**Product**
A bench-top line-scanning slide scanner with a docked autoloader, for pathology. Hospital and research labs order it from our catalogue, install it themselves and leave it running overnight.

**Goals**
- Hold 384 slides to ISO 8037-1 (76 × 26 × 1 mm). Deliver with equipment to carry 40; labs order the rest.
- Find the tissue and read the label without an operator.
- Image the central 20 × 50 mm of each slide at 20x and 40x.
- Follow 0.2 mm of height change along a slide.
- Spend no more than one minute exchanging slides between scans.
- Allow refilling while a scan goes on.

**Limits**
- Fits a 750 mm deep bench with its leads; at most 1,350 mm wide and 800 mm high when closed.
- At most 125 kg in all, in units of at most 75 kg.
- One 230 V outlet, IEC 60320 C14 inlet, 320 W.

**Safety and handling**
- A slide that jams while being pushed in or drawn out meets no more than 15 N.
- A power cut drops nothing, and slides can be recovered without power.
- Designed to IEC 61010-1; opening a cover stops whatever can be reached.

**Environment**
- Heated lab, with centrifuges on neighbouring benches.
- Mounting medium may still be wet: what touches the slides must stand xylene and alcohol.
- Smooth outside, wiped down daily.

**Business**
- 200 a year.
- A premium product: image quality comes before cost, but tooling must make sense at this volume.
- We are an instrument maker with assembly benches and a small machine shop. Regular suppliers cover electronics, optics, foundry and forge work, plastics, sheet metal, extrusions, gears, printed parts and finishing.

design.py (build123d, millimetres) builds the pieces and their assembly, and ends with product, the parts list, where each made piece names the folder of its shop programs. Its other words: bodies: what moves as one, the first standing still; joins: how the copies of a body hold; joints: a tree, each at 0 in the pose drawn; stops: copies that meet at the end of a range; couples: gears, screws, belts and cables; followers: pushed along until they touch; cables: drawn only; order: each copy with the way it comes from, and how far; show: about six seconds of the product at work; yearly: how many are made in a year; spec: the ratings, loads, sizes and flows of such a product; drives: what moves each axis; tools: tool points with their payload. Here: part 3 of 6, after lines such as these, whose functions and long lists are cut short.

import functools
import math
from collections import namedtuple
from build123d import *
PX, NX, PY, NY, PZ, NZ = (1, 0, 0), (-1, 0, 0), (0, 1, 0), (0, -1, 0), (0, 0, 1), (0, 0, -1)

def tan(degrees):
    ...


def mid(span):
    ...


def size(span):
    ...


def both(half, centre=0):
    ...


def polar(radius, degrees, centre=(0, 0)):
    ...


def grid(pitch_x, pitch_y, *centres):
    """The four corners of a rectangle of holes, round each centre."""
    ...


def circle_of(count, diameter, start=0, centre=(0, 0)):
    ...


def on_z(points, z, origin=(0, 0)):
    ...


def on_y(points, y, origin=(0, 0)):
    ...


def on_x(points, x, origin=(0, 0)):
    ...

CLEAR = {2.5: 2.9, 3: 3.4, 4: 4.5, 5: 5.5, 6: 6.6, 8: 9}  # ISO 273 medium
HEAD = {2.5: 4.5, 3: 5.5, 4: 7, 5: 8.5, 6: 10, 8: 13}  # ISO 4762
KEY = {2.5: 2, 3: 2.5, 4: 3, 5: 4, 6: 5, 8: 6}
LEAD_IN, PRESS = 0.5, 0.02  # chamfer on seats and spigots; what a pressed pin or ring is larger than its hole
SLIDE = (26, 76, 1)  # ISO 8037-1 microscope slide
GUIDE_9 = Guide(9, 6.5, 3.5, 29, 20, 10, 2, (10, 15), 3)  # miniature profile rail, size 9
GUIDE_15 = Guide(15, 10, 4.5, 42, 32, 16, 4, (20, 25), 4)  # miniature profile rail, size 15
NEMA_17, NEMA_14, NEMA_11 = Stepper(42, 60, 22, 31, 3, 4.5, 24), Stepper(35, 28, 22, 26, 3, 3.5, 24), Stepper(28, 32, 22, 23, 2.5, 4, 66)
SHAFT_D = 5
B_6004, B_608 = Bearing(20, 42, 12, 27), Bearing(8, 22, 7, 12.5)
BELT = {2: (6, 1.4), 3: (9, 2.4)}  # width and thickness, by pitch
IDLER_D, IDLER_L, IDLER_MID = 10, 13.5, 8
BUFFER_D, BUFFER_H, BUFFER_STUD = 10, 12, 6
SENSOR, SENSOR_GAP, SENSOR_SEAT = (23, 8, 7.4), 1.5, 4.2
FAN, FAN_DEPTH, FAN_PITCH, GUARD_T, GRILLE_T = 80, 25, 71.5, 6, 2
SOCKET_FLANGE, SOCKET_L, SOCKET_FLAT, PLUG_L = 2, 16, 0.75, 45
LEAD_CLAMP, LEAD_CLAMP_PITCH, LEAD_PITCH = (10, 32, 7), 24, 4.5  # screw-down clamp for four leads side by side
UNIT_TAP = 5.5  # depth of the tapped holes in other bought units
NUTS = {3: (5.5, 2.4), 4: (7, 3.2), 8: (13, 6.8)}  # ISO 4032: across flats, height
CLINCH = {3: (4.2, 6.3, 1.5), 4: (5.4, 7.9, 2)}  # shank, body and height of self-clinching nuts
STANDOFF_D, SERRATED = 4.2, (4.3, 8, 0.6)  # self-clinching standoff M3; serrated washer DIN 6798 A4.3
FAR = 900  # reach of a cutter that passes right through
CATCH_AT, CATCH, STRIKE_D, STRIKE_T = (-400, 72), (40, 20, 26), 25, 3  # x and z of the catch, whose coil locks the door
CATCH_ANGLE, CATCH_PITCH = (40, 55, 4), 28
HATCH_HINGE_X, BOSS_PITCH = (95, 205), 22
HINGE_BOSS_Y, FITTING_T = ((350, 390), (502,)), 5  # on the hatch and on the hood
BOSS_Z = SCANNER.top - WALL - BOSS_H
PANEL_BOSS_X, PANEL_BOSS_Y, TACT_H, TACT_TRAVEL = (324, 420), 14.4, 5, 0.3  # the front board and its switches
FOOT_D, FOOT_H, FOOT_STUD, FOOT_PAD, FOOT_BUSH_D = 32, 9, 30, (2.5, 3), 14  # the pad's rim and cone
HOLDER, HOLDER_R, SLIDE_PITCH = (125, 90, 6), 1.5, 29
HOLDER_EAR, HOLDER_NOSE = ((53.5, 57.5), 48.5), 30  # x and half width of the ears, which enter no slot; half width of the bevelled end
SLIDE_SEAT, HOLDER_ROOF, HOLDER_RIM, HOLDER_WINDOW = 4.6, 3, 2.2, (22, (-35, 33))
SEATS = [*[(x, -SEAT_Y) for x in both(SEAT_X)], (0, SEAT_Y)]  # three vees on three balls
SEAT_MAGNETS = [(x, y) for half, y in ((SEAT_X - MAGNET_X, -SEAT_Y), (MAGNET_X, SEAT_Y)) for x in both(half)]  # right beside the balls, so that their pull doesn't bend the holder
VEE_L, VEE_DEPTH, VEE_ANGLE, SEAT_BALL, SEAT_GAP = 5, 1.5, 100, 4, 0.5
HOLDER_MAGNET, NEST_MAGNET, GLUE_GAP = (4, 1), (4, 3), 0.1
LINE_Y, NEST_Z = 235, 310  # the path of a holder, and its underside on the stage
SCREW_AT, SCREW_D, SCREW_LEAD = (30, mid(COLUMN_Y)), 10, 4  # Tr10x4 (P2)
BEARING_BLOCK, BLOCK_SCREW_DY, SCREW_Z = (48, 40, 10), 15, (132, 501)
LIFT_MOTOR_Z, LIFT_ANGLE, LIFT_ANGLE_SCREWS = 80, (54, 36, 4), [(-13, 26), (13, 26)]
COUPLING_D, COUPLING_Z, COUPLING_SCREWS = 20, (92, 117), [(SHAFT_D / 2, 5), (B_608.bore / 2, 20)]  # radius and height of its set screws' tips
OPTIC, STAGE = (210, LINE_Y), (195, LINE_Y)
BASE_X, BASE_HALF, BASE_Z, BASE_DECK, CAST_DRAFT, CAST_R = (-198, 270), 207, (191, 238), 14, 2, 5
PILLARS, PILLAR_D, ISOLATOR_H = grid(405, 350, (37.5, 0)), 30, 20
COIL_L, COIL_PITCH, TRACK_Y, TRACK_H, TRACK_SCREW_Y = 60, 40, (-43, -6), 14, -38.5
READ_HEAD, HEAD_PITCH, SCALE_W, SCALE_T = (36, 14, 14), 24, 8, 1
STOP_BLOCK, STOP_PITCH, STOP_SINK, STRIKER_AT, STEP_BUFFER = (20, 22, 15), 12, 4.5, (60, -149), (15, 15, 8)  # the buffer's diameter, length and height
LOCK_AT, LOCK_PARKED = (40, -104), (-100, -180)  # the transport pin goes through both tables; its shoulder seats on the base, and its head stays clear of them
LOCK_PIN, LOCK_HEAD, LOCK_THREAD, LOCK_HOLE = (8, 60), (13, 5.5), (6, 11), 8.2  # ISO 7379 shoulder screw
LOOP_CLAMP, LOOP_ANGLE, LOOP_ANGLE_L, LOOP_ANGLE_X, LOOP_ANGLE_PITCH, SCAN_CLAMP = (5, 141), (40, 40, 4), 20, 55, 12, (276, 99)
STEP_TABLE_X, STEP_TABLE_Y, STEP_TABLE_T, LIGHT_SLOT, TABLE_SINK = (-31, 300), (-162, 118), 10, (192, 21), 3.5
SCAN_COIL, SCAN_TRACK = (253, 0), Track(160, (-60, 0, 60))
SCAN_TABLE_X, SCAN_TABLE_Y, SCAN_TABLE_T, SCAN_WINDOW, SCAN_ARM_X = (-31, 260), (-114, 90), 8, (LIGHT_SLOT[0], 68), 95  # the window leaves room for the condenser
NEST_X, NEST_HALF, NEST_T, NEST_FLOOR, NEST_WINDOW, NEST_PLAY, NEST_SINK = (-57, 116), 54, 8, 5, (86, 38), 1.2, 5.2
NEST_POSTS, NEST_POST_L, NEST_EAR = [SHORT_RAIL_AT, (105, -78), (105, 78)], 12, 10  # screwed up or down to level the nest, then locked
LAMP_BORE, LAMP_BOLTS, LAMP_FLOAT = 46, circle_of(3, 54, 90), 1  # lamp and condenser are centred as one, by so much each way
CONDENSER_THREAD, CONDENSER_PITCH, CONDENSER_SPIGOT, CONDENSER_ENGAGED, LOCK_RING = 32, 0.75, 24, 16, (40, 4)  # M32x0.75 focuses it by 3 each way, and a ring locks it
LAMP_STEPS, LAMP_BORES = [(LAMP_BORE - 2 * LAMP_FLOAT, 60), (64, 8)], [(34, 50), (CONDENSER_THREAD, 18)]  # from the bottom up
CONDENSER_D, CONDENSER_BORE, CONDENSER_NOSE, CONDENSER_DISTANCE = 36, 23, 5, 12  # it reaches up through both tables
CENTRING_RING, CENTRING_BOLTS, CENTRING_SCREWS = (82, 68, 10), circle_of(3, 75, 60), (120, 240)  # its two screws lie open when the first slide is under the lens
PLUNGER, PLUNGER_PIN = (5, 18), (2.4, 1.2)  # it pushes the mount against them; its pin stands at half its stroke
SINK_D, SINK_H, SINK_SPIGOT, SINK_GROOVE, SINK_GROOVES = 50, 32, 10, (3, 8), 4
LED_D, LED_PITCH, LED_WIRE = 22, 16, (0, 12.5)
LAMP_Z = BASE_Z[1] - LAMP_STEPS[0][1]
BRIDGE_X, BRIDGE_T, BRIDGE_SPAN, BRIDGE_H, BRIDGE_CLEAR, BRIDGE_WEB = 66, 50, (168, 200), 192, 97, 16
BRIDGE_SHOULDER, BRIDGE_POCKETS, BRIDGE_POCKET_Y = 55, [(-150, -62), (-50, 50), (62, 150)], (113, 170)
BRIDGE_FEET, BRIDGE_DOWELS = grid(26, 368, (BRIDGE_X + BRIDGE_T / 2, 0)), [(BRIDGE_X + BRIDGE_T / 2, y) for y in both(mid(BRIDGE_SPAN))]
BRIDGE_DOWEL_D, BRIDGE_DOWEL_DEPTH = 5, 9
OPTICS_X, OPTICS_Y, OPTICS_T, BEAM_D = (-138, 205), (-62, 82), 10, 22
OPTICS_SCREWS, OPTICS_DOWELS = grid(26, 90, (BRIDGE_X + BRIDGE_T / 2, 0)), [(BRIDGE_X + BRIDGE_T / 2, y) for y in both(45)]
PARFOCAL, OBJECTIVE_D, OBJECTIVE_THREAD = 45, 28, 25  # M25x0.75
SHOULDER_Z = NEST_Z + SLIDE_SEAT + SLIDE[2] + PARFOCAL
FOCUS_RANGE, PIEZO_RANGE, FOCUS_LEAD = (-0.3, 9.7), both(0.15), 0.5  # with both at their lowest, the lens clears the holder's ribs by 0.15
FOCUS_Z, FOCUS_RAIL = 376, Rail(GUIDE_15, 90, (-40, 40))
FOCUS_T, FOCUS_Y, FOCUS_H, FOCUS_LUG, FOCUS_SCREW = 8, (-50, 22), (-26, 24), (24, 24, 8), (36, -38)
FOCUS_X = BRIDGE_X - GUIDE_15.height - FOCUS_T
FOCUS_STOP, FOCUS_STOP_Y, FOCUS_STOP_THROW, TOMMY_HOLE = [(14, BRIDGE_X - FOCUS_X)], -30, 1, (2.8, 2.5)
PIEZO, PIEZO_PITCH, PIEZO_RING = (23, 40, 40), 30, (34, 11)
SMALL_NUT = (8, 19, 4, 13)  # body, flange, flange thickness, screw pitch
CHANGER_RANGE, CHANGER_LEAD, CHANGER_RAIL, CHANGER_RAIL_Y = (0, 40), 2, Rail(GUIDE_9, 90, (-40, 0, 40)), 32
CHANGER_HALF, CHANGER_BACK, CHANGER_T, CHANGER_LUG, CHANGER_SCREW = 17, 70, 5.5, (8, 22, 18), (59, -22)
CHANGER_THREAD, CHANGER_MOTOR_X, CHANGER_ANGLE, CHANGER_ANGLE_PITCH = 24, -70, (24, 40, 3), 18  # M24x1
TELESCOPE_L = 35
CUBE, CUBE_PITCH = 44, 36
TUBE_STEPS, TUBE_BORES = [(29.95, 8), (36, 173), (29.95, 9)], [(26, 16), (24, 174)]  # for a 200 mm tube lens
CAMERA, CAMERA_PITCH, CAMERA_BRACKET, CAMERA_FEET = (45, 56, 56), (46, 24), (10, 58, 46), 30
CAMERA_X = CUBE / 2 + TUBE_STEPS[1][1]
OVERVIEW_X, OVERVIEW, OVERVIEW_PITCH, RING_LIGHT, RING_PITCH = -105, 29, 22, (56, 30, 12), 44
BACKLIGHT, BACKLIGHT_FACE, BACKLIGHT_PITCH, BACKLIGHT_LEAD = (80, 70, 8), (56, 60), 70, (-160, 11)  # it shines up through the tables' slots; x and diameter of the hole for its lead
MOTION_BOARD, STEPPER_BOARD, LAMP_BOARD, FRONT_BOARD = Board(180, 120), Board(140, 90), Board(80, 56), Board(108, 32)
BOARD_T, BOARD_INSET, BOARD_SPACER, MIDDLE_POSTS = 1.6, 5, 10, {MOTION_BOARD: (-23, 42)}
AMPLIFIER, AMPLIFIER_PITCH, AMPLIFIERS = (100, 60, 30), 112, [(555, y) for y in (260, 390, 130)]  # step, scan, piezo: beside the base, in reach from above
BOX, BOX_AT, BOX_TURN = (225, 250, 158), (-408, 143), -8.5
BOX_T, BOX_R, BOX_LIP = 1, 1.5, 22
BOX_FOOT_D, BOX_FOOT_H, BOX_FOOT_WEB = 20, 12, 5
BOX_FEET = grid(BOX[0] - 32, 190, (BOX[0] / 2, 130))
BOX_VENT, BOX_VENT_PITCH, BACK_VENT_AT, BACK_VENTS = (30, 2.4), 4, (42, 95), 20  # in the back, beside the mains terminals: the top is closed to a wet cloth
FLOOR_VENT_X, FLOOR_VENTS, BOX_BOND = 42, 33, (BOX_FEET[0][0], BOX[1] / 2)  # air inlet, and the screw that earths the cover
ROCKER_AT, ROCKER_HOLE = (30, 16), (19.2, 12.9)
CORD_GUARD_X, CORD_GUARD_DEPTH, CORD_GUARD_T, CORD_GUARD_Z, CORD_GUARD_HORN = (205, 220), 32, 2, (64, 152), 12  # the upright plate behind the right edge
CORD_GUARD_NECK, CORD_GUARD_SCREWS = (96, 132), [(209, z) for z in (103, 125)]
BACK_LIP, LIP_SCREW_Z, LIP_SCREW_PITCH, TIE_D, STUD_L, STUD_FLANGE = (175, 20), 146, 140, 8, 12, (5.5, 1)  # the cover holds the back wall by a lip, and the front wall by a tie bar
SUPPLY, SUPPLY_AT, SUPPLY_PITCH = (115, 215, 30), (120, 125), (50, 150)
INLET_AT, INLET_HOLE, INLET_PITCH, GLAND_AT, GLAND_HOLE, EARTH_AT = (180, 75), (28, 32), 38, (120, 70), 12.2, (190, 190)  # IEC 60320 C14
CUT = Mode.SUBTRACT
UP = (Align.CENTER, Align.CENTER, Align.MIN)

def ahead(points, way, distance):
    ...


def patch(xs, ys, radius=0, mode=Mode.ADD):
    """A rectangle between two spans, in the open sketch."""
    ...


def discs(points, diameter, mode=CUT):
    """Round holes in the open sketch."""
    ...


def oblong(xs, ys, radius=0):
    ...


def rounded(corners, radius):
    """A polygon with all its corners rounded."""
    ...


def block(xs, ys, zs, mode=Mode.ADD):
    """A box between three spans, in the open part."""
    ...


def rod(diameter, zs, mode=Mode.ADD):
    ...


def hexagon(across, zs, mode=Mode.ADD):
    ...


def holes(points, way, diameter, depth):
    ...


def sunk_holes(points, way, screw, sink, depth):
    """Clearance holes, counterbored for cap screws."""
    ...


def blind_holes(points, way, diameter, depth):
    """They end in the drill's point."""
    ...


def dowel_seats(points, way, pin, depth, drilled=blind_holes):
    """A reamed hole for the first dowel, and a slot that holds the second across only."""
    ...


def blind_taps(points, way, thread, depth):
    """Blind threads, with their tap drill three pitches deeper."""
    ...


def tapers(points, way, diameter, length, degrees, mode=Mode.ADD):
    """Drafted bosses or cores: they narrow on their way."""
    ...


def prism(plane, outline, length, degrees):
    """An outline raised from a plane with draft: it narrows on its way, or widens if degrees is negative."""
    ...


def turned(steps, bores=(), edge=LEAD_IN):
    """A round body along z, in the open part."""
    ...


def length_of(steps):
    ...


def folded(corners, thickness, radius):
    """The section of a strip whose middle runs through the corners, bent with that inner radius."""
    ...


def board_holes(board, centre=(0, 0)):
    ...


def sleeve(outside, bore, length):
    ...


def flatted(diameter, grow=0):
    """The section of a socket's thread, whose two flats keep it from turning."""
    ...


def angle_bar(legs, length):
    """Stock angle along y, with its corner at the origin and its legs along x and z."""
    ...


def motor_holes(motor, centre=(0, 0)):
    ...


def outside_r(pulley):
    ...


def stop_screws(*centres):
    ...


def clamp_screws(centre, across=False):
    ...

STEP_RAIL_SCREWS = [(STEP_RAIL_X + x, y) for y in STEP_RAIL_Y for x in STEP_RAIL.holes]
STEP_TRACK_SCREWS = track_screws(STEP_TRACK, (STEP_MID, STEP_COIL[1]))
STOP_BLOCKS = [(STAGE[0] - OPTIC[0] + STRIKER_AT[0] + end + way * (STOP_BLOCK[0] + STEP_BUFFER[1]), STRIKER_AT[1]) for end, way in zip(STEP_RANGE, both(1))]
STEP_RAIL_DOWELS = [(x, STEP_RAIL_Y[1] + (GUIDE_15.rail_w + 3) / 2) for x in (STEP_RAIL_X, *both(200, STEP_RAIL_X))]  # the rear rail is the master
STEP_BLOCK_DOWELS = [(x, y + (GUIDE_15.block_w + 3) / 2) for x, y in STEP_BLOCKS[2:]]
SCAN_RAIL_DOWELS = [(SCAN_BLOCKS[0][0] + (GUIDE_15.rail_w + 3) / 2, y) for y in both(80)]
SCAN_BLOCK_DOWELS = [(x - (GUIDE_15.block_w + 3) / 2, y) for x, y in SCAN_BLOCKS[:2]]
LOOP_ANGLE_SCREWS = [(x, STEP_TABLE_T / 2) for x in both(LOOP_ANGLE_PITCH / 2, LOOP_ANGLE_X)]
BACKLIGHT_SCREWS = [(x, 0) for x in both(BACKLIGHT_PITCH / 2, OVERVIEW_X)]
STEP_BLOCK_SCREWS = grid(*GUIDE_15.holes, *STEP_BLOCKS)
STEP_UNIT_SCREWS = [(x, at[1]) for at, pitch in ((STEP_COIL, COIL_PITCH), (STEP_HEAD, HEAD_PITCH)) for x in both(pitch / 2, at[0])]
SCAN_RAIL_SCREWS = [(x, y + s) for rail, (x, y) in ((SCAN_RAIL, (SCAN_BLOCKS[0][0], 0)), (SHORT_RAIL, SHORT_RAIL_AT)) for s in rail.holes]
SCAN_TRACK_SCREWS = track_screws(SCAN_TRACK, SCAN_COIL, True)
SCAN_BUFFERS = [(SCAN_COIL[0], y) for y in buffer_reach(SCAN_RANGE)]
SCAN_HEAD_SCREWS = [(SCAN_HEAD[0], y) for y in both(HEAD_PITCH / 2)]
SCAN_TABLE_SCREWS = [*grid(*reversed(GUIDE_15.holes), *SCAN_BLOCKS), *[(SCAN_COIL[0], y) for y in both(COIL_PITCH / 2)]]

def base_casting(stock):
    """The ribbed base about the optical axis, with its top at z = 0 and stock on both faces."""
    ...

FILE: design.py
def make_optical_base():
    with BuildPart() as base:
        add(base_casting(0))
        holes([(0, 0, 0)], NZ, LAMP_BORE, size(BASE_Z))
        holes(on_z(PILLARS, 0), NZ, CLEAR[8], size(BASE_Z))
        holes(on_z(BRIDGE_FEET, 0), NZ, CLEAR[6], size(BASE_Z))
        blind_taps(on_z(STEP_RAIL_SCREWS + STEP_TRACK_SCREWS + LAMP_BOLTS + CENTRING_BOLTS + BACKLIGHT_SCREWS + clamp_screws(LOOP_CLAMP), 0), NZ, 3, 9)
        holes([(BACKLIGHT_LEAD[0], 0, 0)], NZ, BACKLIGHT_LEAD[1], BASE_DECK)
        blind_taps(on_z(stop_screws(*STOP_BLOCKS), 0), NZ, 4, 8)
        holes(on_z([(STAGE[0] - OPTIC[0] + LOCK_AT[0], LOCK_AT[1]), LOCK_PARKED], 0), NZ, LOCK_THREAD[0], BASE_DECK)
        blind_holes(on_z(STEP_RAIL_DOWELS, 0), NZ, 3 - PRESS, 6)
        dowel_seats(on_z(BRIDGE_DOWELS, 0), NZ, BRIDGE_DOWEL_D, BRIDGE_DOWEL_DEPTH)
    return base.part


def make_stop_block():
    """Two stand on the base, each with a buffer; a third hangs under the step table and strikes them squarely."""
    length, width, height = STOP_BLOCK
    with BuildPart() as stop:
        extrude(oblong(both(length / 2), both(width / 2), 1), height)
        sunk_holes(on_z(stop_screws((0, 0)), height), NZ, 4, STOP_SINK, height)
        blind_taps([(length / 2, 0, STEP_BUFFER[2])], NX, 4, BUFFER_STUD + 1.5)
    return stop.part


def make_step_table():
    (left, right), (front, back), (slot_end, slot) = STEP_TABLE_X, STEP_TABLE_Y, LIGHT_SLOT
    tapped = ((SCAN_RAIL_SCREWS + SCAN_TRACK_SCREWS + clamp_screws(SCAN_CLAMP, True), 3), (SCAN_BUFFERS + stop_screws(STRIKER_AT), 4))
    with BuildPart() as table:
        extrude(rounded([(left, front), (right, front), (right, back), (left, back), (left, slot), (slot_end, slot), (slot_end, -slot), (left, -slot)], 9), STEP_TABLE_T)
        sunk_holes(on_z(STEP_BLOCK_SCREWS + STEP_UNIT_SCREWS, STEP_TABLE_T), NZ, 3, TABLE_SINK, STEP_TABLE_T)
        for points, diameter in (*tapped, (SCAN_HEAD_SCREWS, CLEAR[3]), ([LOCK_AT], LOCK_HOLE), (STEP_BLOCK_DOWELS + SCAN_RAIL_DOWELS, 3 - PRESS)):
            holes(on_z(points, 0), PZ, diameter, STEP_TABLE_T)
        blind_taps(on_y(LOOP_ANGLE_SCREWS, back), NY, 3, 8)
    return table.part


def make_loop_bracket():
    """On the step table's back edge, it carries the moving end of the rolling loop."""
    high, _, wall = LOOP_ANGLE
    with BuildPart() as bracket:
        angle_bar(LOOP_ANGLE, LOOP_ANGLE_L)
        holes([(high - z, x - LOOP_ANGLE_X, 0) for x, z in LOOP_ANGLE_SCREWS], PZ, CLEAR[3], wall)
        holes([(0, 0, y - STEP_TABLE_Y[1]) for _, y in clamp_screws(LOOP_CLAMP)], PX, 3, wall)
    return bracket.part

def make_scan_table():
    """A fork round the condenser; each arm carries the nest."""
    (left, right), (front, back), (end, half) = SCAN_TABLE_X, SCAN_TABLE_Y, SCAN_WINDOW
    with BuildPart() as table:
        extrude(rounded([(left, front), (right, front), (right, back), (SCAN_ARM_X, back), (SCAN_ARM_X, half), (end, half), (end, -half), (left, -half)], 9), SCAN_TABLE_T)
        sunk_holes(on_z(SCAN_TABLE_SCREWS, SCAN_TABLE_T), NZ, 3, TABLE_SINK, SCAN_TABLE_T)
        for points, diameter in ((NEST_POSTS, 5), ([LOCK_AT], LOCK_HOLE), (SCAN_BLOCK_DOWELS, 3 - PRESS)):
            holes(on_z(points, 0), PZ, diameter, SCAN_TABLE_T)
        holes([(*SCAN_COIL, 0)], PZ, CLEAR[4], SCAN_TABLE_T)  # for the coil's lead
    return table.part


NEST_SEAT = (HOLDER[0] + 2 * NEST_PLAY, 2 * (HOLDER_EAR[1] + NEST_PLAY), 3)
LEDGE_TOP = NEST_FLOOR - SEAT_GAP
BALL_Z = NEST_FLOOR + VEE_DEPTH - SEAT_BALL / 2 / math.sin(math.radians(VEE_ANGLE / 2))


def make_nest():
    """Open to the left for the fork. The holder stands on three balls, pressed in to height, and four magnets beside them draw it down."""
    (left, right), (end, half), (ear_x, ear_y), (post_x, post_y) = NEST_X, NEST_WINDOW, NEST_POSTS[0], NEST_POSTS[2]
    tip, neck = post_y + NEST_EAR, post_x - NEST_EAR
    front = [(left, -NEST_HALF), (ear_x - NEST_EAR, ear_y - NEST_EAR), (ear_x + NEST_EAR, ear_y - NEST_EAR), (NEST_WINDOW[1], -NEST_HALF), (neck, -NEST_HALF), (neck, -tip), (right, -tip)]
    with BuildPart() as nest:
        with BuildSketch() as plan:
            Polygon(*front, (right, tip), (neck, tip), (neck, NEST_HALF), (left, NEST_HALF), (left, half), (end, half), (end, -half), (left, -half), align=None)
            fillet(plan.vertices().filter_by(lambda v: v.X > left), 7)
        extrude(amount=NEST_T)
        with BuildSketch(Plane.XY.offset(LEDGE_TOP)):
            RectangleRounded(*NEST_SEAT)
        extrude(amount=NEST_T, mode=CUT)
        sunk_holes(on_z(NEST_POSTS, NEST_T), NZ, 5, NEST_SINK, NEST_T)
        holes(on_z(SEATS, 0), PZ, SEAT_BALL - PRESS, NEST_T)
        holes(on_z(SEAT_MAGNETS, LEDGE_TOP), NZ, NEST_MAGNET[0] + GLUE_GAP, NEST_MAGNET[1])
        holes(on_z(SEAT_MAGNETS, 0), PZ, 2, NEST_T)  # lets the glue out
    return nest.part


# ================================================================ optics
LAMP_TOP = LAMP_Z + length_of(LAMP_STEPS)
SINK_STEPS = [(SINK_D, SINK_H), (LAMP_BORES[0][0] - 0.1, SINK_SPIGOT)]
SINK_GROOVE_Z = [SINK_GROOVE[0] + 1 + 2 * SINK_GROOVE[0] * k for k in range(SINK_GROOVES)]
LED_SCREWS = [(x, 0) for x in both(LED_PITCH / 2)]


def make_condenser_mount():
    with BuildPart() as mount:
        turned(LAMP_STEPS, LAMP_BORES)
        holes(on_z(LAMP_BOLTS, LAMP_STEPS[0][1]), PZ, CLEAR[3] + 2 * LAMP_FLOAT, LAMP_STEPS[1][1])
        holes([(0, 0, SINK_SPIGOT / 2)], PX, 3, LAMP_STEPS[1][0])
    return mount.part


def radial(degrees):
    return (*polar(1, degrees), 0)


def make_centring_ring():
    """Two set screws and a spring plunger shift the condenser's mount in it; the mount's own screws then lock it."""
    outside, _, height = CENTRING_RING
    with BuildPart() as ring:
        turned(*sleeve(*CENTRING_RING))
        holes(on_z(CENTRING_BOLTS, 0), PZ, CLEAR[3], height)
        for degrees, thread in ((0, PLUNGER[0]), *[(degrees, 4) for degrees in CENTRING_SCREWS]):
            holes([(0, 0, height / 2)], radial(degrees), thread, outside)
    return ring.part


def make_heat_sink():
    (wide, deep), height = SINK_GROOVE, length_of(SINK_STEPS)
    with BuildPart() as sink:
        turned(SINK_STEPS)
        with BuildSketch(Plane.XZ):
            for z in SINK_GROOVE_Z:
                patch((SINK_D / 2 - deep, SINK_D), (z, z + wide))
        revolve(axis=Axis.Z, mode=CUT)
        blind_taps(on_z(LED_SCREWS, height), NZ, 3, 6)
        holes([(*LED_WIRE, 0)], PZ, CLEAR[4], height)
    return sink.part


FOCUS_RAIL_Z = FOCUS_Z + mid(FOCUS_RANGE)
FOCUS_RAIL_SCREWS = [(0, FOCUS_RAIL_Z + z) for z in FOCUS_RAIL.holes]
FOCUS_RAIL_DOWELS = [(-(GUIDE_15.rail_w + 3) / 2, z) for z in both(35, FOCUS_RAIL_Z)]
FOCUS_STOP_Z = FOCUS_Z + FOCUS_H[0] + FOCUS_RANGE[0] - FOCUS_STOP[0][0] / 2
FOCUS_STOP_SCREW = (FOCUS_STOP_Y + FOCUS_STOP_THROW, FOCUS_STOP_Z)
FOCUS_SENSOR = (GUIDE_15.block_w / 2 + SENSOR_GAP + SENSOR[0] / 2, FOCUS_Z + FOCUS_RANGE[1] + GUIDE_15.block_l / 2 - SENSOR[1])


def bridge_casting(stock):
    """The portal lies on its working face: x across the stage, y up, z its thickness. Stock stands on face, feet and top."""
    (inner, outer), foot, top = BRIDGE_SPAN, -stock - BRIDGE_T * tan(CAST_DRAFT), BRIDGE_H + stock + BRIDGE_T * tan(CAST_DRAFT)
    side = [(inner, BRIDGE_CLEAR), (inner, foot), (outer, foot), (outer, BRIDGE_H - BRIDGE_SHOULDER), (outer - BRIDGE_SHOULDER - top + BRIDGE_H, top)]
    with BuildSketch() as portal:
        Polygon(*side, *[(-x, y) for x, y in reversed(side)], align=None)
        fillet(portal.vertices().filter_by(lambda v: 0 < v.Y < BRIDGE_H), 12)
    with BuildPart() as casting:
        add(prism(Plane.XY, portal.sketch, BRIDGE_T, CAST_DRAFT))
        if stock:
            add(prism(Plane(origin=(0, 0, 0), x_dir=NX, z_dir=NZ), portal.sketch, stock, CAST_DRAFT))
        for xs in BRIDGE_POCKETS:
            mouth = Plane(origin=(0, 0, BRIDGE_T + 1), x_dir=NX, z_dir=NZ)
            pocket = prism(mouth, oblong(xs, BRIDGE_POCKET_Y, 12), BRIDGE_T + 1 - BRIDGE_WEB, CAST_DRAFT)
            add(pocket.fillet(CAST_R, pocket.faces().sort_by(Axis.Z)[0].edges()), mode=CUT)
    return casting.part


def make_bridge():
    across = lambda points, y: [(v, y, u - BRIDGE_X) for u, v in points]
    face = lambda points: on_z(points, 0, (0, -BASE_Z[1]))
    with BuildPart() as bridge:
        add(bridge_casting(0))
        block(both(FAR), (0, BRIDGE_H), both(FAR), Mode.INTERSECT)
        blind_taps(across(BRIDGE_FEET, 0), PY, 6, 14)
        blind_taps(across(OPTICS_SCREWS, BRIDGE_H), NY, 5, 12)
        blind_holes(across(BRIDGE_DOWELS, 0), PY, BRIDGE_DOWEL_D - PRESS, BRIDGE_DOWEL_DEPTH)
        blind_holes(across(OPTICS_DOWELS, BRIDGE_H), NY, 4 - PRESS, 7)
        blind_taps(face([*FOCUS_RAIL_SCREWS, FOCUS_SENSOR]), PZ, 3, 7)
        blind_taps(face([FOCUS_STOP_SCREW]), PZ, 4, 8)
        blind_holes(face(FOCUS_RAIL_DOWELS), PZ, 3 - PRESS, 6)
    return bridge.part


def make_focus_stop():
    """An eccentric under the focus slide. Once the nest is level, it is turned with a pin until the lens stops 0.3 over the holder's ribs, and screwed tight."""
    diameter, length = FOCUS_STOP[0]
    with BuildPart() as stop:
        turned(FOCUS_STOP, edge=0.3)
        holes([(FOCUS_STOP_THROW, 0, 0)], PZ, CLEAR[4], length)
        blind_holes([(-diameter / 2, 0, length / 2)], PX, *TOMMY_HOLE)
    return stop.part


CHANGER_X = -CHANGER_RANGE[1]
CHANGER_RAIL_SCREWS = [(CHANGER_X / 2 + x, CHANGER_RAIL_Y) for x in CHANGER_RAIL.holes]
CHANGER_SENSORS = [(x, CHANGER_RAIL_Y + GUIDE_9.block_w / 2 + SENSOR_GAP + SENSOR[0] / 2) for x in both(-CHANGER_X / 2 + 10, CHANGER_X / 2)]
CHANGER_ANGLE_SCREWS = [(CHANGER_MOTOR_X + CHANGER_ANGLE[2] - CHANGER_ANGLE[0] + 7, y) for y in both(CHANGER_ANGLE_PITCH / 2, CHANGER_SCREW[0])]
CAMERA_FOOT_SCREWS = [(CAMERA_X + CAMERA_BRACKET[0] / 2, y) for y in both(CAMERA_FEET / 2)]
OVERVIEW_SCREWS = [(OVERVIEW_X, y) for y in both(OVERVIEW_PITCH / 2)]
RING_SCREWS = [(x, 0) for x in both(RING_PITCH / 2, OVERVIEW_X)]
CUBE_DOWELS = [(x, (CUBE + 3) / 2) for x in both(12)]
OPTICS_BORES = [((0, 0), BEAM_D), ((OVERVIEW_X, 0), OVERVIEW_PITCH - 6), (FOCUS_SCREW, NEMA_11.pilot + 0.3)]


def make_optics_deck():
    with BuildPart() as deck:
        with BuildSketch():
            patch(OPTICS_X, OPTICS_Y, 8)
            for centre, diameter in OPTICS_BORES:
                discs([centre], diameter)
            discs(motor_holes(NEMA_11, FOCUS_SCREW), CLEAR[2.5])
            discs(OPTICS_SCREWS, CLEAR[5])
            discs(CAMERA_FOOT_SCREWS, CLEAR[4])
            discs(OVERVIEW_SCREWS + CHANGER_ANGLE_SCREWS, CLEAR[3])
            discs(grid(CUBE_PITCH, CUBE_PITCH) + CHANGER_RAIL_SCREWS + CHANGER_SENSORS + RING_SCREWS, 3)
            discs(CUBE_DOWELS, 3 - PRESS)
        extrude(amount=OPTICS_T)
        dowel_seats(on_z(OPTICS_DOWELS, 0), PZ, 4, OPTICS_T, holes)
    return deck.part


FOCUS_BLOCK_SCREWS = grid(*reversed(GUIDE_15.holes))
PIEZO_SCREWS = [(y, 0) for y in both(PIEZO_PITCH / 2)]
FOCUS_BLOCK_DOWELS, PIEZO_DOWELS = [[(-(width + 3) / 2, z) for z in both(half)] for width, half in ((GUIDE_15.block_w, 14), (PIEZO[1], 18))]


def make_focus_slide():
    """About the middle of the piezo positioner's seat on its face; the positioner and the guide block each lie against two dowels. Its lug takes the nut."""
    (reach, wide, thick), top = FOCUS_LUG, FOCUS_H[1]
    nut_x, nut_y = FOCUS_SCREW[0] - FOCUS_X, FOCUS_SCREW[1]
    with BuildPart() as slide:
        block((0, FOCUS_T), FOCUS_Y, FOCUS_H)
        block((FOCUS_T - reach, 0), (FOCUS_Y[0], FOCUS_Y[0] + wide), (top - thick, top))
        sunk_holes(on_x(FOCUS_BLOCK_SCREWS, 0), PX, 3, TABLE_SINK, FOCUS_T)
        holes(on_x(PIEZO_SCREWS, 0), PX, 3, FOCUS_T)
        holes(on_x(FOCUS_BLOCK_DOWELS + PIEZO_DOWELS, 0), PX, 3 - PRESS, FOCUS_T)
        holes([(nut_x, nut_y, top)], NZ, SMALL_NUT[0] + 0.2, thick)
        holes([(nut_x, y, top) for y in both(SMALL_NUT[3] / 2, nut_y)], NZ, CLEAR[2.5], thick)
    return slide.part


CHANGER_BLOCK_SCREWS = grid(*GUIDE_9.holes, (0, CHANGER_RAIL_Y))
CHANGER_NUT_Z = CHANGER_SCREW[1] + GUIDE_9.height


def make_changer_slide():
    """About the axis of its lens, with its top at z = 0; its lug takes the nut."""
    thick, wide, drop = CHANGER_LUG
    with BuildPart() as slide:
        block(both(CHANGER_HALF), (-CHANGER_HALF, CHANGER_BACK), (-CHANGER_T, 0))
        block((-CHANGER_HALF, thick - CHANGER_HALF), (CHANGER_BACK - wide, CHANGER_BACK), (-drop - 2, -CHANGER_T))
        holes([(0, 0, 0)], NZ, CHANGER_THREAD, CHANGER_T)
        holes(on_z(CHANGER_BLOCK_SCREWS, 0), NZ, CLEAR[3], CHANGER_T)
        holes([(-CHANGER_HALF, CHANGER_SCREW[0], CHANGER_NUT_Z)], PX, SMALL_NUT[0] + 0.2, thick)
        holes([(-CHANGER_HALF, y, CHANGER_NUT_Z) for y in both(SMALL_NUT[3] / 2, CHANGER_SCREW[0])], PX, CLEAR[2.5], thick)
    return slide.part


def make_changer_motor_bracket():
    wall, axis = CHANGER_ANGLE[2], (0, -CHANGER_SCREW[1])
    with BuildPart() as bracket:
        angle_bar(CHANGER_ANGLE, NEMA_11.face + 4)
        holes(on_x([axis], 0), PX, NEMA_11.pilot + 0.1, wall)
        holes(on_x(motor_holes(NEMA_11, axis), 0), PX, CLEAR[2.5], wall)
        holes([(CHANGER_MOTOR_X + wall - x, y - CHANGER_SCREW[0], 0) for x, y in CHANGER_ANGLE_SCREWS], PZ, 3, wall)
    return bracket.part


def make_lens_tube():
    with BuildPart() as tube:
        turned(TUBE_STEPS, TUBE_BORES)
    return tube.part


def make_camera_bracket():
    """About the beam: z along it, y up."""
    thick, wide, high = CAMERA_BRACKET
    with BuildPart() as bracket:
        with BuildSketch():
            patch(both(wide / 2), (-CUBE / 2, high - CUBE / 2), 2)
            discs([(0, 0)], round(TUBE_STEPS[2][0]))
            discs(grid(*CAMERA_PITCH), CLEAR[3])
        extrude(amount=thick)
        blind_taps([(x, -CUBE / 2, thick / 2) for x in both(CAMERA_FEET / 2)], PY, 4, 7.5)
    return bracket.part


# ================================================================ boards
def bare_board(board, points, hole):
    with BuildPart() as laminate:
        with BuildSketch():
            Rectangle(*board)
            discs(points, hole)
        extrude(amount=BOARD_T)
    return laminate.part


def make_motion_board():
    return bare_board(MOTION_BOARD, board_holes(MOTION_BOARD), 3.2)


def make_stepper_board():
    return bare_board(STEPPER_BOARD, board_holes(STEPPER_BOARD), 3.2)


def make_lamp_board():
    return bare_board(LAMP_BOARD, board_holes(LAMP_BOARD), 3.2)


FRONT_BOARD_HOLES = [(x - mid(PANEL_BOSS_X), 0) for x in PANEL_BOSS_X]


def make_front_board():
    return bare_board(FRONT_BOARD, FRONT_BOARD_HOLES, 3.7)


# ================================================================ supply box
INLET_SCREWS = [(x, INLET_AT[1]) for x in both(INLET_PITCH / 2, INLET_AT[0])]
SUPPLY_SCREWS = grid(*SUPPLY_PITCH, SUPPLY_AT)
EARTH_STACK = [2 * BOX_T + k * (SERRATED[2] + NUTS[4][1]) for k in range(2)]  # a serrated washer under each nut
TIE_AT, LIP_SCREWS = (BOX[0] / 2, LIP_SCREW_Z), [(x, LIP_SCREW_Z) for x in both(LIP_SCREW_PITCH / 2, BOX[0] / 2)]
COVER_SIDE = [(BOX_LIP, BOX_T / 2), (BOX_T / 2, BOX_T / 2), (BOX_T / 2, BOX[2] - BOX_T / 2)]
COVER_SECTION = [*COVER_SIDE, *[(BOX[0] - x, z) for x, z in reversed(COVER_SIDE)]]
BOX_END = [(BOX_T / 2, BOX[2] - BOX_R - BOX_T), (BOX_T / 2, 1.5 * BOX_T)]
BOX_SECTION = [*BOX_END, *[(BOX[1] - y, z) for y, z in reversed(BOX_END)]]
LIP_SECTION = [(BOX[1] - BOX_LIP, BOX[2] - BOX_T / 2), (BOX[1] + BOX_T / 2, BOX[2] - BOX_T / 2), (BOX[1] + BOX_T / 2, BOX[2] - BACK_LIP[1])]


def make_box_cover():
    """Top and sides; its lips reach under the tray and behind its back wall. A screw with a serrated washer, on a masked patch of one lip, earths it."""
    _, depth, height = BOX
    with BuildPart() as cover:
        extrude(Plane.XZ.offset(-depth) * folded(COVER_SECTION, BOX_T, BOX_R), depth - BOX_T - 0.2, dir=NY)
        block(both(BACK_LIP[0] / 2 + BOX_R, BOX[0] / 2), (depth - BOX_R - BOX_T, depth), (height - BOX_T, height), CUT)  # relief for the back lip's bend
        extrude(Plane.YZ.offset(BOX[0] / 2) * folded(LIP_SECTION, BOX_T, BOX_R), BACK_LIP[0] / 2, both=True)
        holes(on_y([TIE_AT, *LIP_SCREWS], depth), PY, CLEAR[4], BOX_T)
        holes(on_z([*BOX_FEET, BOX_BOND], 0), PZ, CLEAR[4], BOX_T)
    return cover.part


def make_box_tray():
    """Front, floor and back; the front is as wide as the cover. Its nuts and earth stud are pressed into bare holes, and the floor is masked round that stud."""
    (width, depth, height), bend = BOX, BOX_R + BOX_T
    with BuildPart() as tray:
        extrude(Plane.YZ.offset(bend) * folded(BOX_SECTION, BOX_T, BOX_R), width - 2 * bend, dir=PX)
        with BuildSketch(Plane.XZ):
            patch((0, width), (BOX_T + bend, height), bend - 0.5)
        extrude(amount=-BOX_T)
        block(both(ROCKER_HOLE[0] / 2, ROCKER_AT[0]), (0, BOX_T), both(ROCKER_HOLE[1] / 2, ROCKER_AT[1]), CUT)
        block(both(INLET_HOLE[0] / 2, INLET_AT[0]), (depth - BOX_T, depth), both(INLET_HOLE[1] / 2, INLET_AT[1]), CUT)
        holes(on_y(INLET_SCREWS + CORD_GUARD_SCREWS, depth), NY, CLINCH[3][0], BOX_T)
        holes(on_y([GLAND_AT], depth), NY, GLAND_HOLE, BOX_T)
        holes(on_y(LIP_SCREWS, depth), NY, CLINCH[4][0], BOX_T)
        holes(on_y([TIE_AT], depth), NY, TIE_D + 0.5, BOX_T)
        with BuildSketch(Plane.XY.offset(BOX_T)):
            with Locations((FLOOR_VENT_X, depth / 2)), GridLocations(0, BOX_VENT_PITCH, 1, FLOOR_VENTS):
                SlotOverall(*BOX_VENT)
        extrude(amount=BOX_T, mode=CUT)
        with BuildSketch(Plane.XZ.offset(-depth)):
            with Locations(BACK_VENT_AT), GridLocations(0, BOX_VENT_PITCH, 1, BACK_VENTS):
                SlotOverall(*BOX_VENT)
        extrude(amount=BOX_T, mode=CUT)
        for points, diameter in (([*BOX_FEET, BOX_BOND], CLINCH[4][0]), (SUPPLY_SCREWS, CLEAR[4]), ([EARTH_AT], 4)):
            holes(on_z(points, BOX_T), PZ, diameter, BOX_T)
    return tray.part


CORD_GUARD_SECTION = [(CORD_GUARD_X[0], CORD_GUARD_T / 2), (CORD_GUARD_X[1], CORD_GUARD_T / 2), (CORD_GUARD_X[1], CORD_GUARD_DEPTH)]


def make_cord_guard():
    """It keeps the plugs off a wall, and spare lead is wound on its two horns; y = 0 is the back wall."""
    with BuildPart() as guard:
        extrude(Plane.XY.offset(CORD_GUARD_NECK[0]) * folded(CORD_GUARD_SECTION, CORD_GUARD_T, CORD_GUARD_T), size(CORD_GUARD_NECK), dir=PZ)
        with BuildSketch(Plane.YZ.offset(CORD_GUARD_X[1])):
            patch((CORD_GUARD_DEPTH - CORD_GUARD_HORN, CORD_GUARD_DEPTH), CORD_GUARD_Z, 3)
        extrude(amount=CORD_GUARD_T / 2, both=True)
        holes(on_y(CORD_GUARD_SCREWS, 0), PY, CLEAR[3], CORD_GUARD_T)
    return guard.part


def make_tie_bar():
    """It is passed through the back wall and screwed onto the front wall's stud"""
    length = BOX[1] - BOX_T - STUD_FLANGE[1]
    with BuildPart() as bar:
        rod(TIE_D, (0, length))
        blind_taps([(0, 0, 0)], PZ, 4, STUD_L + 1)
        blind_taps([(0, 0, length)], NZ, 4, STUD_L + 1)
    return bar.part


# ================================================================ standard parts
@functools.cache
def screw(name):
    """A screw by its name, such as "Cap screw M3x8"."""
    kind, sizes = name.split(" screw ")
    d, length = [float(n) for n in sizes.lstrip("M").split("x")]
    with BuildPart() as part:
        rod(d, (-length, 0))
        if kind == "Cap":
            rod(HEAD[d], (0, d))
            hexagon(KEY[d], (d / 2, d), CUT)
        elif kind == "Set":
            hexagon(d / 2, (-d / 2, 0), CUT)
        else:
            height = 0.55 * d if kind == "Button" else 0.83 * d
            with BuildSketch(Plane.XZ):
                with BuildLine():
                    Polyline((0.4 * d, height), (0, height), (0, 0), (0.95 * d, 0), (0.95 * d, 0.1 * d))
                    RadiusArc((0.95 * d, 0.1 * d), (0.4 * d, height), -d)
                make_face()
            revolve(axis=Axis.Z)
            hexagon(0.62 * d, (height / 3, height), CUT)
    return part.part


def shoulder_screw():
    """Its shoulder is z = 0."""
    top = LOCK_PIN[1] + LOCK_HEAD[1]
    with BuildPart() as part:
        rod(LOCK_THREAD[0], (-LOCK_THREAD[1], 0))
        rod(LOCK_PIN[0], (0, LOCK_PIN[1]))
        rod(LOCK_HEAD[0], (LOCK_PIN[1], top))
        hexagon(KEY[5], (top - 3.3, top), CUT)
    return part.part


def dowel(diameter, length):
    with BuildPart() as pin:
        turned([(diameter, length)], edge=diameter / 10)
    return pin.part


def nut(thread, series):
    across, height = series[thread]
    with BuildPart() as part:
        hexagon(across, (0, height))
        rod(thread, (0, height), CUT)
    return part.part


def washer(bore, outside, thick):
    with BuildPart() as part:
        rod(outside, (0, thick))
        rod(bore, (0, thick), CUT)
    return part.part


def clinch_nut(thread):
    shank, body, height = CLINCH[thread]
    with BuildPart() as part:
        rod(body, (0, height))
        rod(shank, (-0.9, 0))
        rod(thread, (-1, height), CUT)
    return part.part


def clinch_stud():
    """Its head lies flush in the sheet."""
    with BuildPart() as part:
        rod(4, (0, STUD_L))
    return part.part


def weld_stud():
    """ISO 13918 PT; it leaves no mark on the sheet's other face."""
    with BuildPart() as part:
        rod(STUD_FLANGE[0], (0, STUD_FLANGE[1]))
        rod(4, (0, STUD_L))
    return part.part


def standoff():
    with BuildPart() as part:
        rod(STANDOFF_D, (0, BOARD_SPACER))
        rod(3, (0, BOARD_SPACER), CUT)
    return part.part


def magnet(diameter, height):
    with BuildPart() as part:
        turned([(diameter, height)], edge=0.2)
    return part.part


def ball():
    with BuildPart() as part:
        Sphere(SEAT_BALL / 2)
    return part.part


def hex_spacer(thread, length):
    with BuildPart() as part:
        hexagon(HEAD[thread], (0, length))
        rod(thread, (-2 * thread, 0))
        rod(thread, (length - 2 * thread, length), CUT)
    return part.part


def inner_ring(bearing):
    with BuildPart() as ring:
        rod(bearing.ring, (0, bearing.width))
        rod(bearing.bore, (0, bearing.width), CUT)
    return ring.part


def outer_ring(bearing):
    """With its balls and shields."""
    with BuildPart() as ring:
        rod(bearing.outside, (0, bearing.width))
        rod(bearing.ring, (0, bearing.width), CUT)
        for z in (0, bearing.width - 0.3):
            rod(bearing.outside - bearing.ring + bearing.bore, (z, z + 0.3), CUT)
    return ring.part


def locknut(thread, outside, height):
    with BuildPart() as part:
        turned(*sleeve(outside, thread, height))
        with PolarLocations(outside / 2, 4):
            Box(4, 4, height, align=UP, mode=CUT)
    return part.part


def stud_mount(diameter, height, thread, stud, socket=0):
    """A foot, buffer or isolator: it stands on z = 0, its stud points down, and it may be tapped on top."""
    with BuildPart() as part:
        turned([(diameter, height)], edge=1)
        rod(thread, (-stud, 0))
        if socket:
            rod(thread, (height - socket, height), CUT)
    return part.part


def levelling_foot():
    """Its stud points up from a hexagon, above a conical pad."""
    rim, cone = FOOT_PAD
    with BuildPart() as foot:
        rod(FOOT_D, (0, rim))
        tapers([(0, 0, rim)], PZ, FOOT_D, cone, 70)
        hexagon(NUTS[8][0], (rim + cone, FOOT_H))
        rod(8, (FOOT_H, FOOT_H + FOOT_STUD))
    return foot.part


def box_foot():
    with BuildPart() as foot:
        turned([(BOX_FOOT_D, BOX_FOOT_H)], [(9, BOX_FOOT_H - BOX_FOOT_WEB), (CLEAR[4], BOX_FOOT_WEB)])
    return foot.part


def glass_slide():
    with BuildPart() as slide:
        Box(*SLIDE, align=UP)
    return slide.part


# ================================================================ bought drive parts
def rail_section(guide, play):
    with BuildSketch() as section:
        patch(both(guide.rail_w / 2 + play), (0, guide.rail_h + play))
        for side in both(guide.rail_w / 2 + play):
            patch(both(0.8, side), both(guide.rail_h / 10 - play, 0.7 * guide.rail_h), mode=CUT)
    return section.sketch


def guide_rail(rail):
    with BuildPart() as part:
        extrude(Plane.YZ * rail_section(rail.guide, 0), rail.length / 2, both=True)
        sunk_holes(rail_seats(rail, 0), NZ, 3, rail.guide.sink, rail.guide.rail_h)
    return part.part


def rail_seats(rail, sunk=1):
    return [(x, 0, rail.guide.rail_h - sunk * rail.guide.sink) for x in rail.holes]


def guide_block(guide):
    with BuildPart() as part:
        block(both(guide.block_l / 2 - 4), both(guide.block_w / 2), (guide.gap, guide.height))
        block(both(guide.block_l / 2), both(guide.block_w / 2 - 0.5), (guide.gap, guide.height - 0.5))  # end caps and wipers
        extrude(Plane.YZ * rail_section(guide, 0.03), guide.block_l, both=True, mode=CUT)
        holes(on_z(grid(*guide.holes), guide.height), NZ, 3, guide.tap)
    return part.part


def stepper_socket(motor):
    return (motor.face / 2 + 6, 0, -motor.length / 2)


def stepper_case(motor):
    """Its face is z = 0."""
    with BuildPart() as case:
        with BuildSketch() as plan:
            Rectangle(motor.face, motor.face)
            chamfer(plan.vertices(), motor.face / 14)
        extrude(amount=-motor.length)
        rod(motor.pilot, (0, 2))
        block((0, stepper_socket(motor)[0]), both(8), both(4, stepper_socket(motor)[2]))
        rod(SHAFT_D + 0.06, (4 - motor.length, 2), CUT)
        rod(motor.face / 2 + 0.4, (7.95 - motor.length, -7.95), CUT)
        holes(on_z(motor_holes(motor), 0), NZ, motor.screw, motor.tap)
    return case.part


def stepper_rotor(motor):
    """On the smallest motor the shaft is the lead screw."""
    with BuildPart() as rotor:
        rod(SHAFT_D, (5 - motor.length, motor.shaft))
        rod(motor.face / 2, (8 - motor.length, -8))
    return rotor.part


def flanged_nut(sizes, screw_d, length, hole):
    """Its flange lies below z = 0 and its body above."""
    body, flange, thick, pitch = sizes
    with BuildPart() as part:
        rod(flange, (-thick, 0))
        rod(body, (0, length))
        rod(screw_d + 0.06, (-thick, length), CUT)
        holes([(0, y, 0) for y in both(pitch / 2)], NZ, hole, thick)
    return part.part


def lift_screw():
    with BuildPart() as part:
        rod(SCREW_D, SCREW_Z)
        rod(B_608.bore, (LIFT_MOTOR_Z + NEMA_17.shaft + 1, SCREW_Z[1] + B_608.width))
    return part.part


def coupling():
    with BuildPart() as part:
        half = size(COUPLING_Z) / 2
        turned([(COUPLING_D, half - 3), (COUPLING_D - 3, 6), (COUPLING_D, half - 3)], [(SHAFT_D, half), (B_608.bore, half)])
        holes([(0, 0, z) for _, z in COUPLING_SCREWS], PX, 4, COUPLING_D)
    return part.part


def pulley_hub_z(pulley):
    return pulley.face + 2 + pulley.hub_l / 2


def toothed_pulley(pulley):
    """Flange, teeth and flange from z = 0, then the hub with its set screw's hole along x."""
    radius, top = outside_r(pulley), pulley.face + 2
    with BuildPart() as part:
        with BuildSketch(Plane.XY.offset(1)):
            Circle(radius)
            discs(circle_of(pulley.teeth, 2 * radius - 0.2 * pulley.pitch), 0.56 * pulley.pitch)
        extrude(amount=pulley.face)
        for z in (0, top - 1):
            rod(2 * round(radius + pulley.pitch), (z, z + 1))
        rod(pulley.hub_d, (top, top + pulley.hub_l))
        rod(pulley.bore, (0, top + pulley.hub_l), CUT)
        holes([(0, 0, pulley_hub_z(pulley))], PX, 4, pulley.hub_d)
    return part.part


def idler():
    with BuildPart() as part:
        rod(6, (0, IDLER_L))
        rod(IDLER_D + 2, both(4, IDLER_MID))
        with BuildSketch(Plane.XZ):
            patch((IDLER_D / 2, IDLER_D), both(3.2, IDLER_MID))
        revolve(axis=Axis.Z, mode=CUT)
        rod(3.1, (0, IDLER_L), CUT)
    return part.part


def belt(pitch, first, second):
    """Round two wheels (centre, radius), about z = 0; its teeth are left off"""
    (a, ra), (b, rb), (wide, thick) = first, second, BELT[pitch]
    heading = math.degrees(math.atan2(b[1] - a[1], b[0] - a[0]))
    wrap = math.degrees(math.acos((ra - rb) / math.dist(a, b)))
    with BuildSketch() as loop:
        for grow, mode in ((thick, Mode.ADD), (0, CUT)):
            p, q = [[polar(r + grow, heading + turn, c) for turn in (wrap, far, -wrap)] for c, r, far in ((a, ra, 180), (b, rb, 0))]
            with BuildLine():
                ThreePointArc(*p)
                ThreePointArc(*q)
                Line(p[0], q[0])
                Line(p[2], q[2])
            make_face(mode=mode)
    with BuildPart() as part:
        extrude(loop.sketch, wide / 2, both=True)
    return part.part


def track_seats(track):
    return [(x, TRACK_SCREW_Y, TRACK_H - 4) for x in track.holes]


def magnet_track(track):
    with BuildPart() as part:
        block(both(track.length / 2), TRACK_Y, (0, TRACK_H))
        block(both(track.length / 2), (TRACK_SCREW_Y + 4.5, 0), both(2.5, TRACK_H / 2), CUT)
        sunk_holes(ahead(track_seats(track), PZ, 4), NZ, 3, 4, TRACK_H)
    return part.part


def motor_coil():
    """Its bar hangs under the table, and its fin runs in the track."""
    with BuildPart() as coil:
        block(both(COIL_L / 2), both(5), (2, GUIDE_15.height))
        block(both(COIL_L / 2), (TRACK_SCREW_Y + 6, 0), both(1.7, TRACK_H / 2))
        holes([(x, 0, GUIDE_15.height) for x in both(COIL_PITCH / 2)], NZ, 3, UNIT_TAP)
    return coil.part


def read_head():
    with BuildPart() as head:
        Box(*READ_HEAD, align=UP)
        holes([(x, 0, 0) for x in both(HEAD_PITCH / 2)], PZ, 3, UNIT_TAP)
    return head.part


def glass_scale(travel):
    with BuildPart() as strip:
        Box(size(travel) + READ_HEAD[0], SCALE_W, SCALE_T, align=UP)
    return strip.part


def sensor():
    """It looks along x; its lead leaves the other end."""
    with BuildPart() as part:
        Box(*SENSOR, align=UP)
        sunk_holes([(0, 0, SENSOR[2])], NZ, 3, SENSOR[2] - SENSOR_SEAT, SENSOR[2])
    return part.part

# ================================================================ bought optics
PIEZO_X, PIEZO_ARM_Z = (FOCUS_X - PIEZO[0], FOCUS_X), (SHOULDER_Z + 1, SHOULDER_Z + PIEZO_RING[1] - 1)


def piezo_case():
    with BuildPart() as case:
        block(PIEZO_X, both(PIEZO[1] / 2), both(PIEZO[2] / 2, FOCUS_Z))
        block((0, mid(PIEZO_X) + 0.03), both(8.03), (PIEZO_ARM_Z[0] + PIEZO_RANGE[0], PIEZO_ARM_Z[1] + PIEZO_RANGE[1]), CUT)
        sunk_holes(on_x(PIEZO_SCREWS, PIEZO_X[0], (0, FOCUS_Z)), PX, 3, 4, PIEZO[0])
    return case.part


def piezo_ring():
    with BuildPart() as ring:
        zs = (SHOULDER_Z, SHOULDER_Z + PIEZO_RING[1])
        rod(PIEZO_RING[0], zs)
        block((0, mid(PIEZO_X)), both(8), PIEZO_ARM_Z)
        rod(OBJECTIVE_THREAD, zs, CUT)
    return ring.part


def objective():
    """Its shoulder is z = 0; it works 1 mm above the slide."""
    with BuildPart() as lens:
        rod(OBJECTIVE_THREAD, (0, 5))
        rod(OBJECTIVE_D, (7 - PARFOCAL, 0))
        tapers([(0, 0, 7 - PARFOCAL)], NZ, OBJECTIVE_D - 4, 6, 50)
    return lens.part


def changer_lens():
    """An afocal Galilean telescope, f 60 and f -30, in one cell."""
    with BuildPart() as cell:
        rod(CHANGER_THREAD, (0, CHANGER_T - 0.5))
        rod(CHANGER_THREAD + 4, (CHANGER_T - 0.5 - TELESCOPE_L, 0))
    return cell.part


def condenser():
    """Collector, field iris, aperture iris and front lens in one barrel, for Koehler light; only the barrel is drawn"""
    height = NEST_Z + SLIDE_SEAT - CONDENSER_DISTANCE - LAMP_TOP + CONDENSER_ENGAGED
    with BuildPart() as barrel:
        turned([(CONDENSER_THREAD, CONDENSER_SPIGOT), (CONDENSER_D, height - CONDENSER_SPIGOT - CONDENSER_NOSE)], edge=0.3)
        tapers([(0, 0, height - CONDENSER_NOSE)], PZ, CONDENSER_D - 1, CONDENSER_NOSE, 45)
        rod(CONDENSER_BORE, (0, height), CUT)
    return barrel.part


def spring_plunger():
    """Its pin's tip is z = 0."""
    with BuildPart() as part:
        rod(PLUNGER_PIN[0], (0, PLUNGER_PIN[1]))
        rod(PLUNGER[0], (PLUNGER_PIN[1], PLUNGER_PIN[1] + PLUNGER[1]))
        hexagon(KEY[3], (PLUNGER[1] - 1, PLUNGER_PIN[1] + PLUNGER[1]), CUT)
    return part.part


def backlight():
    """An edge-lit white diffuser in a flat frame."""
    with BuildPart() as panel:
        Box(*BACKLIGHT, align=UP)
        block(both(BACKLIGHT_FACE[0] / 2), both(BACKLIGHT_FACE[1] / 2), (BACKLIGHT[2] - 1, BACKLIGHT[2]), CUT)
        holes([(x, 0, 0) for x in both(BACKLIGHT_PITCH / 2)], PZ, CLEAR[3], BACKLIGHT[2])
    return panel.part


def disc(diameter, height):
    with BuildPart() as part:
        turned([(diameter, height)], edge=0.3)
    return part.part


def mirror_cube():
    """The beam comes in from below and leaves along x."""
    with BuildPart() as cube:
        Box(CUBE, CUBE, CUBE, align=UP)
        with BuildSketch(Plane.XZ):
            reach = BEAM_D / 2
            Polygon((-reach, 0), (reach, 0), (reach, CUBE / 2 - reach), (CUBE / 2, CUBE / 2 - reach), (CUBE / 2, CUBE / 2 + reach), (reach, CUBE / 2 + reach), (-reach, CUBE / 2 - reach), align=None)
        extrude(amount=reach - 1, both=True, mode=CUT)
        holes([(CUBE / 2, 0, CUBE / 2)], NX, round(TUBE_STEPS[0][0]), TUBE_STEPS[0][1])
        holes(on_z(grid(CUBE_PITCH, CUBE_PITCH), 0), PZ, CLEAR[3], CUBE)
    return cube.part


def line_camera():
    with BuildPart() as camera:
        extrude(oblong(both(CAMERA[1] / 2), both(CAMERA[2] / 2), 3), CAMERA[0])
        block(both(12), both(4), (0, CAMERA[0] + 5))  # socket
        rod(TUBE_BORES[1][0], (0, 12), CUT)
        holes(on_z(grid(*CAMERA_PITCH), 0), PZ, 3, UNIT_TAP)
    return camera.part


def overview_camera():
    with BuildPart() as camera:
        Box(OVERVIEW, OVERVIEW, OVERVIEW, align=UP)
        rod(OVERVIEW_PITCH - 8, (-OPTICS_T - 6, 0))
        block(both(6), both(3), (0, OVERVIEW + 4))  # socket
        holes([(0, y, 0) for y in both(OVERVIEW_PITCH / 2)], PZ, 3, UNIT_TAP)
    return camera.part


def ring_light():
    with BuildPart() as ring:
        turned(*sleeve(*RING_LIGHT))
        holes([(x, 0, 0) for x in both(RING_PITCH / 2)], PZ, CLEAR[3], RING_LIGHT[2])
    return ring.part


def power_led():
    with BuildPart() as star:
        rod(LED_D, (0, BOARD_T))
        rod(6, (0, BOARD_T + 3))
        holes(on_z(LED_SCREWS, 0), PZ, CLEAR[3], BOARD_T)
    return star.part


# ================================================================ bought fittings and electrics
def fan():
    with BuildPart() as part:
        with BuildSketch():
            RectangleRounded(FAN, FAN, 4)
            discs([(0, 0)], FAN - 4)
            discs(grid(FAN_PITCH, FAN_PITCH), CLEAR[4])
        extrude(amount=FAN_DEPTH)
        rod(FAN / 2 - 6, (0, FAN_DEPTH - 2))
        with PolarLocations(0, 2):
            Box(FAN - 2, 3, 2, align=UP)
        with Locations((0, 0, FAN_DEPTH / 2)), PolarLocations(FAN / 3 - 1, 7):
            Box(FAN / 4, FAN / 4, 1, rotation=(40, 0, 0))
    return part.part


def fan_guard(side=FAN + 4, thick=GUARD_T):
    """The filter's guard outside, or the thinner finger grille on the fan's inner side."""
    with BuildPart() as guard:
        with BuildSketch():
            RectangleRounded(side, side, 5)
            with GridLocations(0, 7, 1, 9):
                SlotOverall(FAN - 16, 5, mode=CUT)
            discs(grid(FAN_PITCH, FAN_PITCH), CLEAR[4])
        extrude(amount=thick)
    return guard.part


def panel_socket(thread):
    with BuildPart() as socket:
        rod(thread + 4, (0, SOCKET_FLANGE))
        extrude(flatted(thread), -SOCKET_L)
        rod(thread - 4, (-8, SOCKET_FLANGE), CUT)
        rod(thread - 3, (-4, -2), CUT)
        block(both(0.8), (0, thread / 2 - 1), (-1, SOCKET_FLANGE), CUT)  # keyway
    return socket.part


def push_pull_plug(thread):
    """Its nose points down from z = 0."""
    with BuildPart() as plug:
        rod(thread - 4, (-9, 0))
        tapers([(0, 0, -2 - SOCKET_FLANGE)], NZ, thread - 3.2, 1.8, 12)  # latch
        block(both(0.7), (0, thread / 2 - 1.2), (-2.5, 0))  # key
        turned([(thread + 1, PLUG_L - 20), (thread - 2, 8), (thread - 5, 12)])
    return plug.part


def lead_clamp():
    """The leads run along x, on z = 0."""
    with BuildPart() as clamp:
        Box(*LEAD_CLAMP, align=UP)
        Box(LEAD_CLAMP[0], 4 * LEAD_PITCH, 4, align=UP, mode=CUT)
        holes(on_z(clamp_screws((0, 0)), 0), PZ, CLEAR[3], LEAD_CLAMP[2])
    return clamp.part


def amplifier():
    length, width, height = AMPLIFIER
    with BuildPart() as unit:
        Box(length, width, height, align=UP)
        Box(AMPLIFIER_PITCH + 12, width, 2, align=UP)
        block(both(length / 2 - 10), both(5), (0, height + 5))  # row of sockets
        holes([(x, 0, 0) for x in both(AMPLIFIER_PITCH / 2)], PZ, CLEAR[4], 2)
    return unit.part


def power_supply():
    with BuildPart() as unit:
        Box(*SUPPLY, align=UP)
        block(both(SUPPLY[0] / 2 - 4), (SUPPLY[1] / 2 - 14, SUPPLY[1] / 2), (SUPPLY[2] / 2, SUPPLY[2]), CUT)  # terminals
        holes(on_z(grid(*SUPPLY_PITCH), 0), PZ, 4, UNIT_TAP)
    return unit.part


def mains_inlet():
    with BuildPart() as inlet:
        extrude(oblong(both(INLET_PITCH / 2 + 5), both(INLET_HOLE[1] / 2 + 2), 4), 3)
        block(both(INLET_HOLE[0] / 2 - 0.2), both(INLET_HOLE[1] / 2 - 0.2), (-40, 0))
        block(both(12), (-4, 12), (-14, 3), CUT)
        holes([(x, 0, 0) for x in both(INLET_PITCH / 2)], PZ, CLEAR[3], 3)
    return inlet.part


def mains_connector():
    """IEC 60320 C13; its nose points down from z = 0."""
    with BuildPart() as plug:
        block(both(12 + PRESS), both(8), (-16, 0))
        extrude(oblong(both(15), both(10), 4), 26)
        tapers([(0, 0, 26)], PZ, 13, 20, 5)
    return plug.part


def rocker():
    with BuildPart() as switch:
        block(both(10.5), both(7.5), (0, 2))
        block(both(9.5), both(6.35), (-11, 0))
        block(both(3.9), both(2.4), (-17.1, 0))
        with BuildSketch(Plane.XZ):
            Polygon((-8.3, 2), (8.3, 2), (8.3, 5.1), (-8.3, 3.1), align=None)
        extrude(amount=5, both=True)
    return switch.part


def gland():
    with BuildPart() as part:
        rod(12, (-8, 22))
        hexagon(15, (0, 3.5))
        rod(16.8, (5.5, 18))
        rod(6, (-8, 22), CUT)
    return part.part


def tactile_switch():
    with BuildPart() as switch:
        Box(6, 6, TACT_H - 1.5, align=UP)
        rod(3.56, (1, TACT_H), CUT)
        rod(4.6, (1, 2 + TACT_TRAVEL), CUT)
    return switch.part


def switch_plunger():
    with BuildPart() as plunger:
        rod(3.5, (1 + TACT_TRAVEL, TACT_H))
        rod(4.5, (1 + TACT_TRAVEL, 2 + TACT_TRAVEL))
    return plunger.part


def door_catch():
    """Its pot magnet looks along z, round a recess for the strike's screw. It only catches the door until its coil is fed, and then locks it."""
    with BuildPart() as catch:
        Box(CATCH[0], CATCH[2], CATCH[1], align=UP)
        rod(8, (CATCH[1] - 4, CATCH[1]), CUT)
        holes([(x, 0, 0) for x in both(CATCH_PITCH / 2)], PZ, 3, UNIT_TAP)
    return catch.part


def strike():
    with BuildPart() as plate:
        turned(*sleeve(STRIKE_D, 3.8, STRIKE_T), edge=0.2)
    return plate.part


def boss_plate(ys, *rows):
    """A plate under pairs of bosses, in the open part."""
    block(both(BOSS_PITCH / 2 + 6), ys, (BOSS_Z - FITTING_T, BOSS_Z))
    holes([(x, y, BOSS_Z) for x in both(BOSS_PITCH / 2) for y in rows], NZ, 3.8, FITTING_T)
